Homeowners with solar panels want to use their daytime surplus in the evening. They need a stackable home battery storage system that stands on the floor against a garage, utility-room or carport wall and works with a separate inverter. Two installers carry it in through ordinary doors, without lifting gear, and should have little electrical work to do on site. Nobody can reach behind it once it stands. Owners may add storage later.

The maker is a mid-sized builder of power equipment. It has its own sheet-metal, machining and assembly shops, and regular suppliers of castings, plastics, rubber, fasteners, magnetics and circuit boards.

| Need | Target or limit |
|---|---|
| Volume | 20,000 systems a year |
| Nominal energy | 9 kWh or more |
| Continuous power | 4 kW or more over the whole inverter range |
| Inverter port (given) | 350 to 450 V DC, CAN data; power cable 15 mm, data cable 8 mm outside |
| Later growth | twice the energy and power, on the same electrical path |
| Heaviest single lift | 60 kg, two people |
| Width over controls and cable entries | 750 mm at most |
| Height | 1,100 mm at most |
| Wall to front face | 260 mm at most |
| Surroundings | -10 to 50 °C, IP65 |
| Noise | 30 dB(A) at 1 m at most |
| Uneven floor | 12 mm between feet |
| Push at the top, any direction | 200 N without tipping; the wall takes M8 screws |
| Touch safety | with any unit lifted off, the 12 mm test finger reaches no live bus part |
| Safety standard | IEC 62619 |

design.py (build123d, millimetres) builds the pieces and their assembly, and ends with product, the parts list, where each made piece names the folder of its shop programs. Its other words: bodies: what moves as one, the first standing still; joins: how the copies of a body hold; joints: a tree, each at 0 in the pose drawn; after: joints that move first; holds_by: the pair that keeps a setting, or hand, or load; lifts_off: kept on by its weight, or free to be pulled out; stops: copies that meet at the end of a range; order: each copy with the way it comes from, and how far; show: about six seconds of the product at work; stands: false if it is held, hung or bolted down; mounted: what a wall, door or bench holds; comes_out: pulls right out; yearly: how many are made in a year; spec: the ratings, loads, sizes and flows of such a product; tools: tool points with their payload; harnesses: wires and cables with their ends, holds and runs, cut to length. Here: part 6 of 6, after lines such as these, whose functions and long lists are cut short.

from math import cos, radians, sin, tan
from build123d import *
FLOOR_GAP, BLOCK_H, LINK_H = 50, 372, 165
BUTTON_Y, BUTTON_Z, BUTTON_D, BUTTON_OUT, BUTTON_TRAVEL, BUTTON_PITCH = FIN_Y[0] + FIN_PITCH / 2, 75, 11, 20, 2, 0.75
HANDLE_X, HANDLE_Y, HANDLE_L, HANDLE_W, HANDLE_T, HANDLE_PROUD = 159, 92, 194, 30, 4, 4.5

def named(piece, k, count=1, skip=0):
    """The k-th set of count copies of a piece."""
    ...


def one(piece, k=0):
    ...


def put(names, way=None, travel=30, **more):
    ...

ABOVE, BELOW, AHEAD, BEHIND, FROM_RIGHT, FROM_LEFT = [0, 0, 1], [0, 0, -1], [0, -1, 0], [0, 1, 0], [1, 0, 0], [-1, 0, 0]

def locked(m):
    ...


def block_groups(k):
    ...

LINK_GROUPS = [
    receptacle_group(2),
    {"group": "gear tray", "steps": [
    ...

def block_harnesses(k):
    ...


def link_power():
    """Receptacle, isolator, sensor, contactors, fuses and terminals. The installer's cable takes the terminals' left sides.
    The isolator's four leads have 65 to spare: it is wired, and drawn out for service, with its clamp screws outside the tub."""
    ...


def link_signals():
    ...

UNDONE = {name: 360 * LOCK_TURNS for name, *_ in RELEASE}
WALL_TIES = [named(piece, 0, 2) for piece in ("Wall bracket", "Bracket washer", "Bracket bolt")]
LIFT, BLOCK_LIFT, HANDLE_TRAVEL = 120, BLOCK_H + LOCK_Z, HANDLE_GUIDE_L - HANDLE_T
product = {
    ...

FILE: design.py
    "order": [
        put("Base-1"), put(named("Weld nut", 0, 4), BELOW), put(named("Pin weld nut", 0, 4), BELOW),
        *[step for k in range(4) for step in ({"group": f"foot {k + 1}", "steps": [put(one("Foot pad", k)), put(one("Foot stud", k), ABOVE), put(one("Lock nut", k), ABOVE)]}, put(f"@foot {k + 1}", BELOW, 60))],
        put(named("Stop ring", 0, 4), FROM_LEFT, 15),
        put([*named("Locating pin", 0, 3), "Guide pin-1"], ABOVE, 50), put("Connector cap-1", ABOVE, 50),
        *block_groups(0), put("@block 1", ABOVE, LIFT), *locked(0),
        *block_groups(1), put("@block 2", ABOVE, LIFT), *locked(1), *[put(names, ABOVE, 60) for names in WALL_TIES],
        *LINK_GROUPS, put("@link", ABOVE, LIFT), *locked(2), *locked(3)],
    "harnesses": [*block_harnesses(0), *block_harnesses(1), *link_power(), *link_signals()],
    "show": [
        {"move": {"isolator": 90}, "seconds": 0.6},
        {"move": {**UNDONE, "handle": HANDLE_TRAVEL}, "seconds": 0.7},
        {"move": {"link lift": LIFT}, "seconds": 1}, {"move": {"block lift": BLOCK_LIFT}, "seconds": 1},
        {"move": {"block lift": 0}, "seconds": 0.8}, {"move": {"link lift": 0}, "seconds": 0.8},
        {"move": {**dict.fromkeys(UNDONE, 0), "handle": 0}, "seconds": 0.5},
        {"move": {"isolator": 0}, "seconds": 0.5},
        {"move": {"wake": BUTTON_TRAVEL}, "seconds": 0.2}, {"move": {"wake": 0}, "seconds": 0.2}, {"light": True, "seconds": 0.8}],
    "stands": False,  # it stands on its feet up to a tilt of 10 degrees, and is tied to the wall against a push
    "mounted": named("Wall bracket", 0, 2),  # by the installer's M8 screws, which he takes out before the upper block is lifted
    "spec": {
        "grams": 118000,  # an estimate: two blocks of 52.5 kg, a link unit of 10 and a base of 3; there is no liquid
        "size": [None, None, FLOOR_GAP + 2 * BLOCK_H + LINK_H + HANDLE_PROUD],
        "volts": 400, "amps": 12.5, "hz": 0, "ka": 4, "watts_lost": 250, "cooling": "AN", "ip": "IP65",
        "swap": {"pull": ABOVE, "grip": "Handle-1", "release": "link lock left", "live": False, "tools": True},  # the other three screws are backed off too
        "loads": [{"joint": "handle", "newtons": 370}],  # four times the link unit's weight
        "mates": [["DIN rail-1", "DIN rail"], ["Power terminal-1", "DIN foot"], ["Bus fuse holder-1", "DIN foot"], ["Power gland-1", "gland M25"], ["Data gland-1", "gland M20"],
                  ["Core half-1", "ETD core 59"], ["Bobbin-1", "ETD bobbin 59"], ["Link bar-1", "lug M6"], ["Tier link-1", "lug M6"], ["Output bar-1", "lug M6"]]},
}
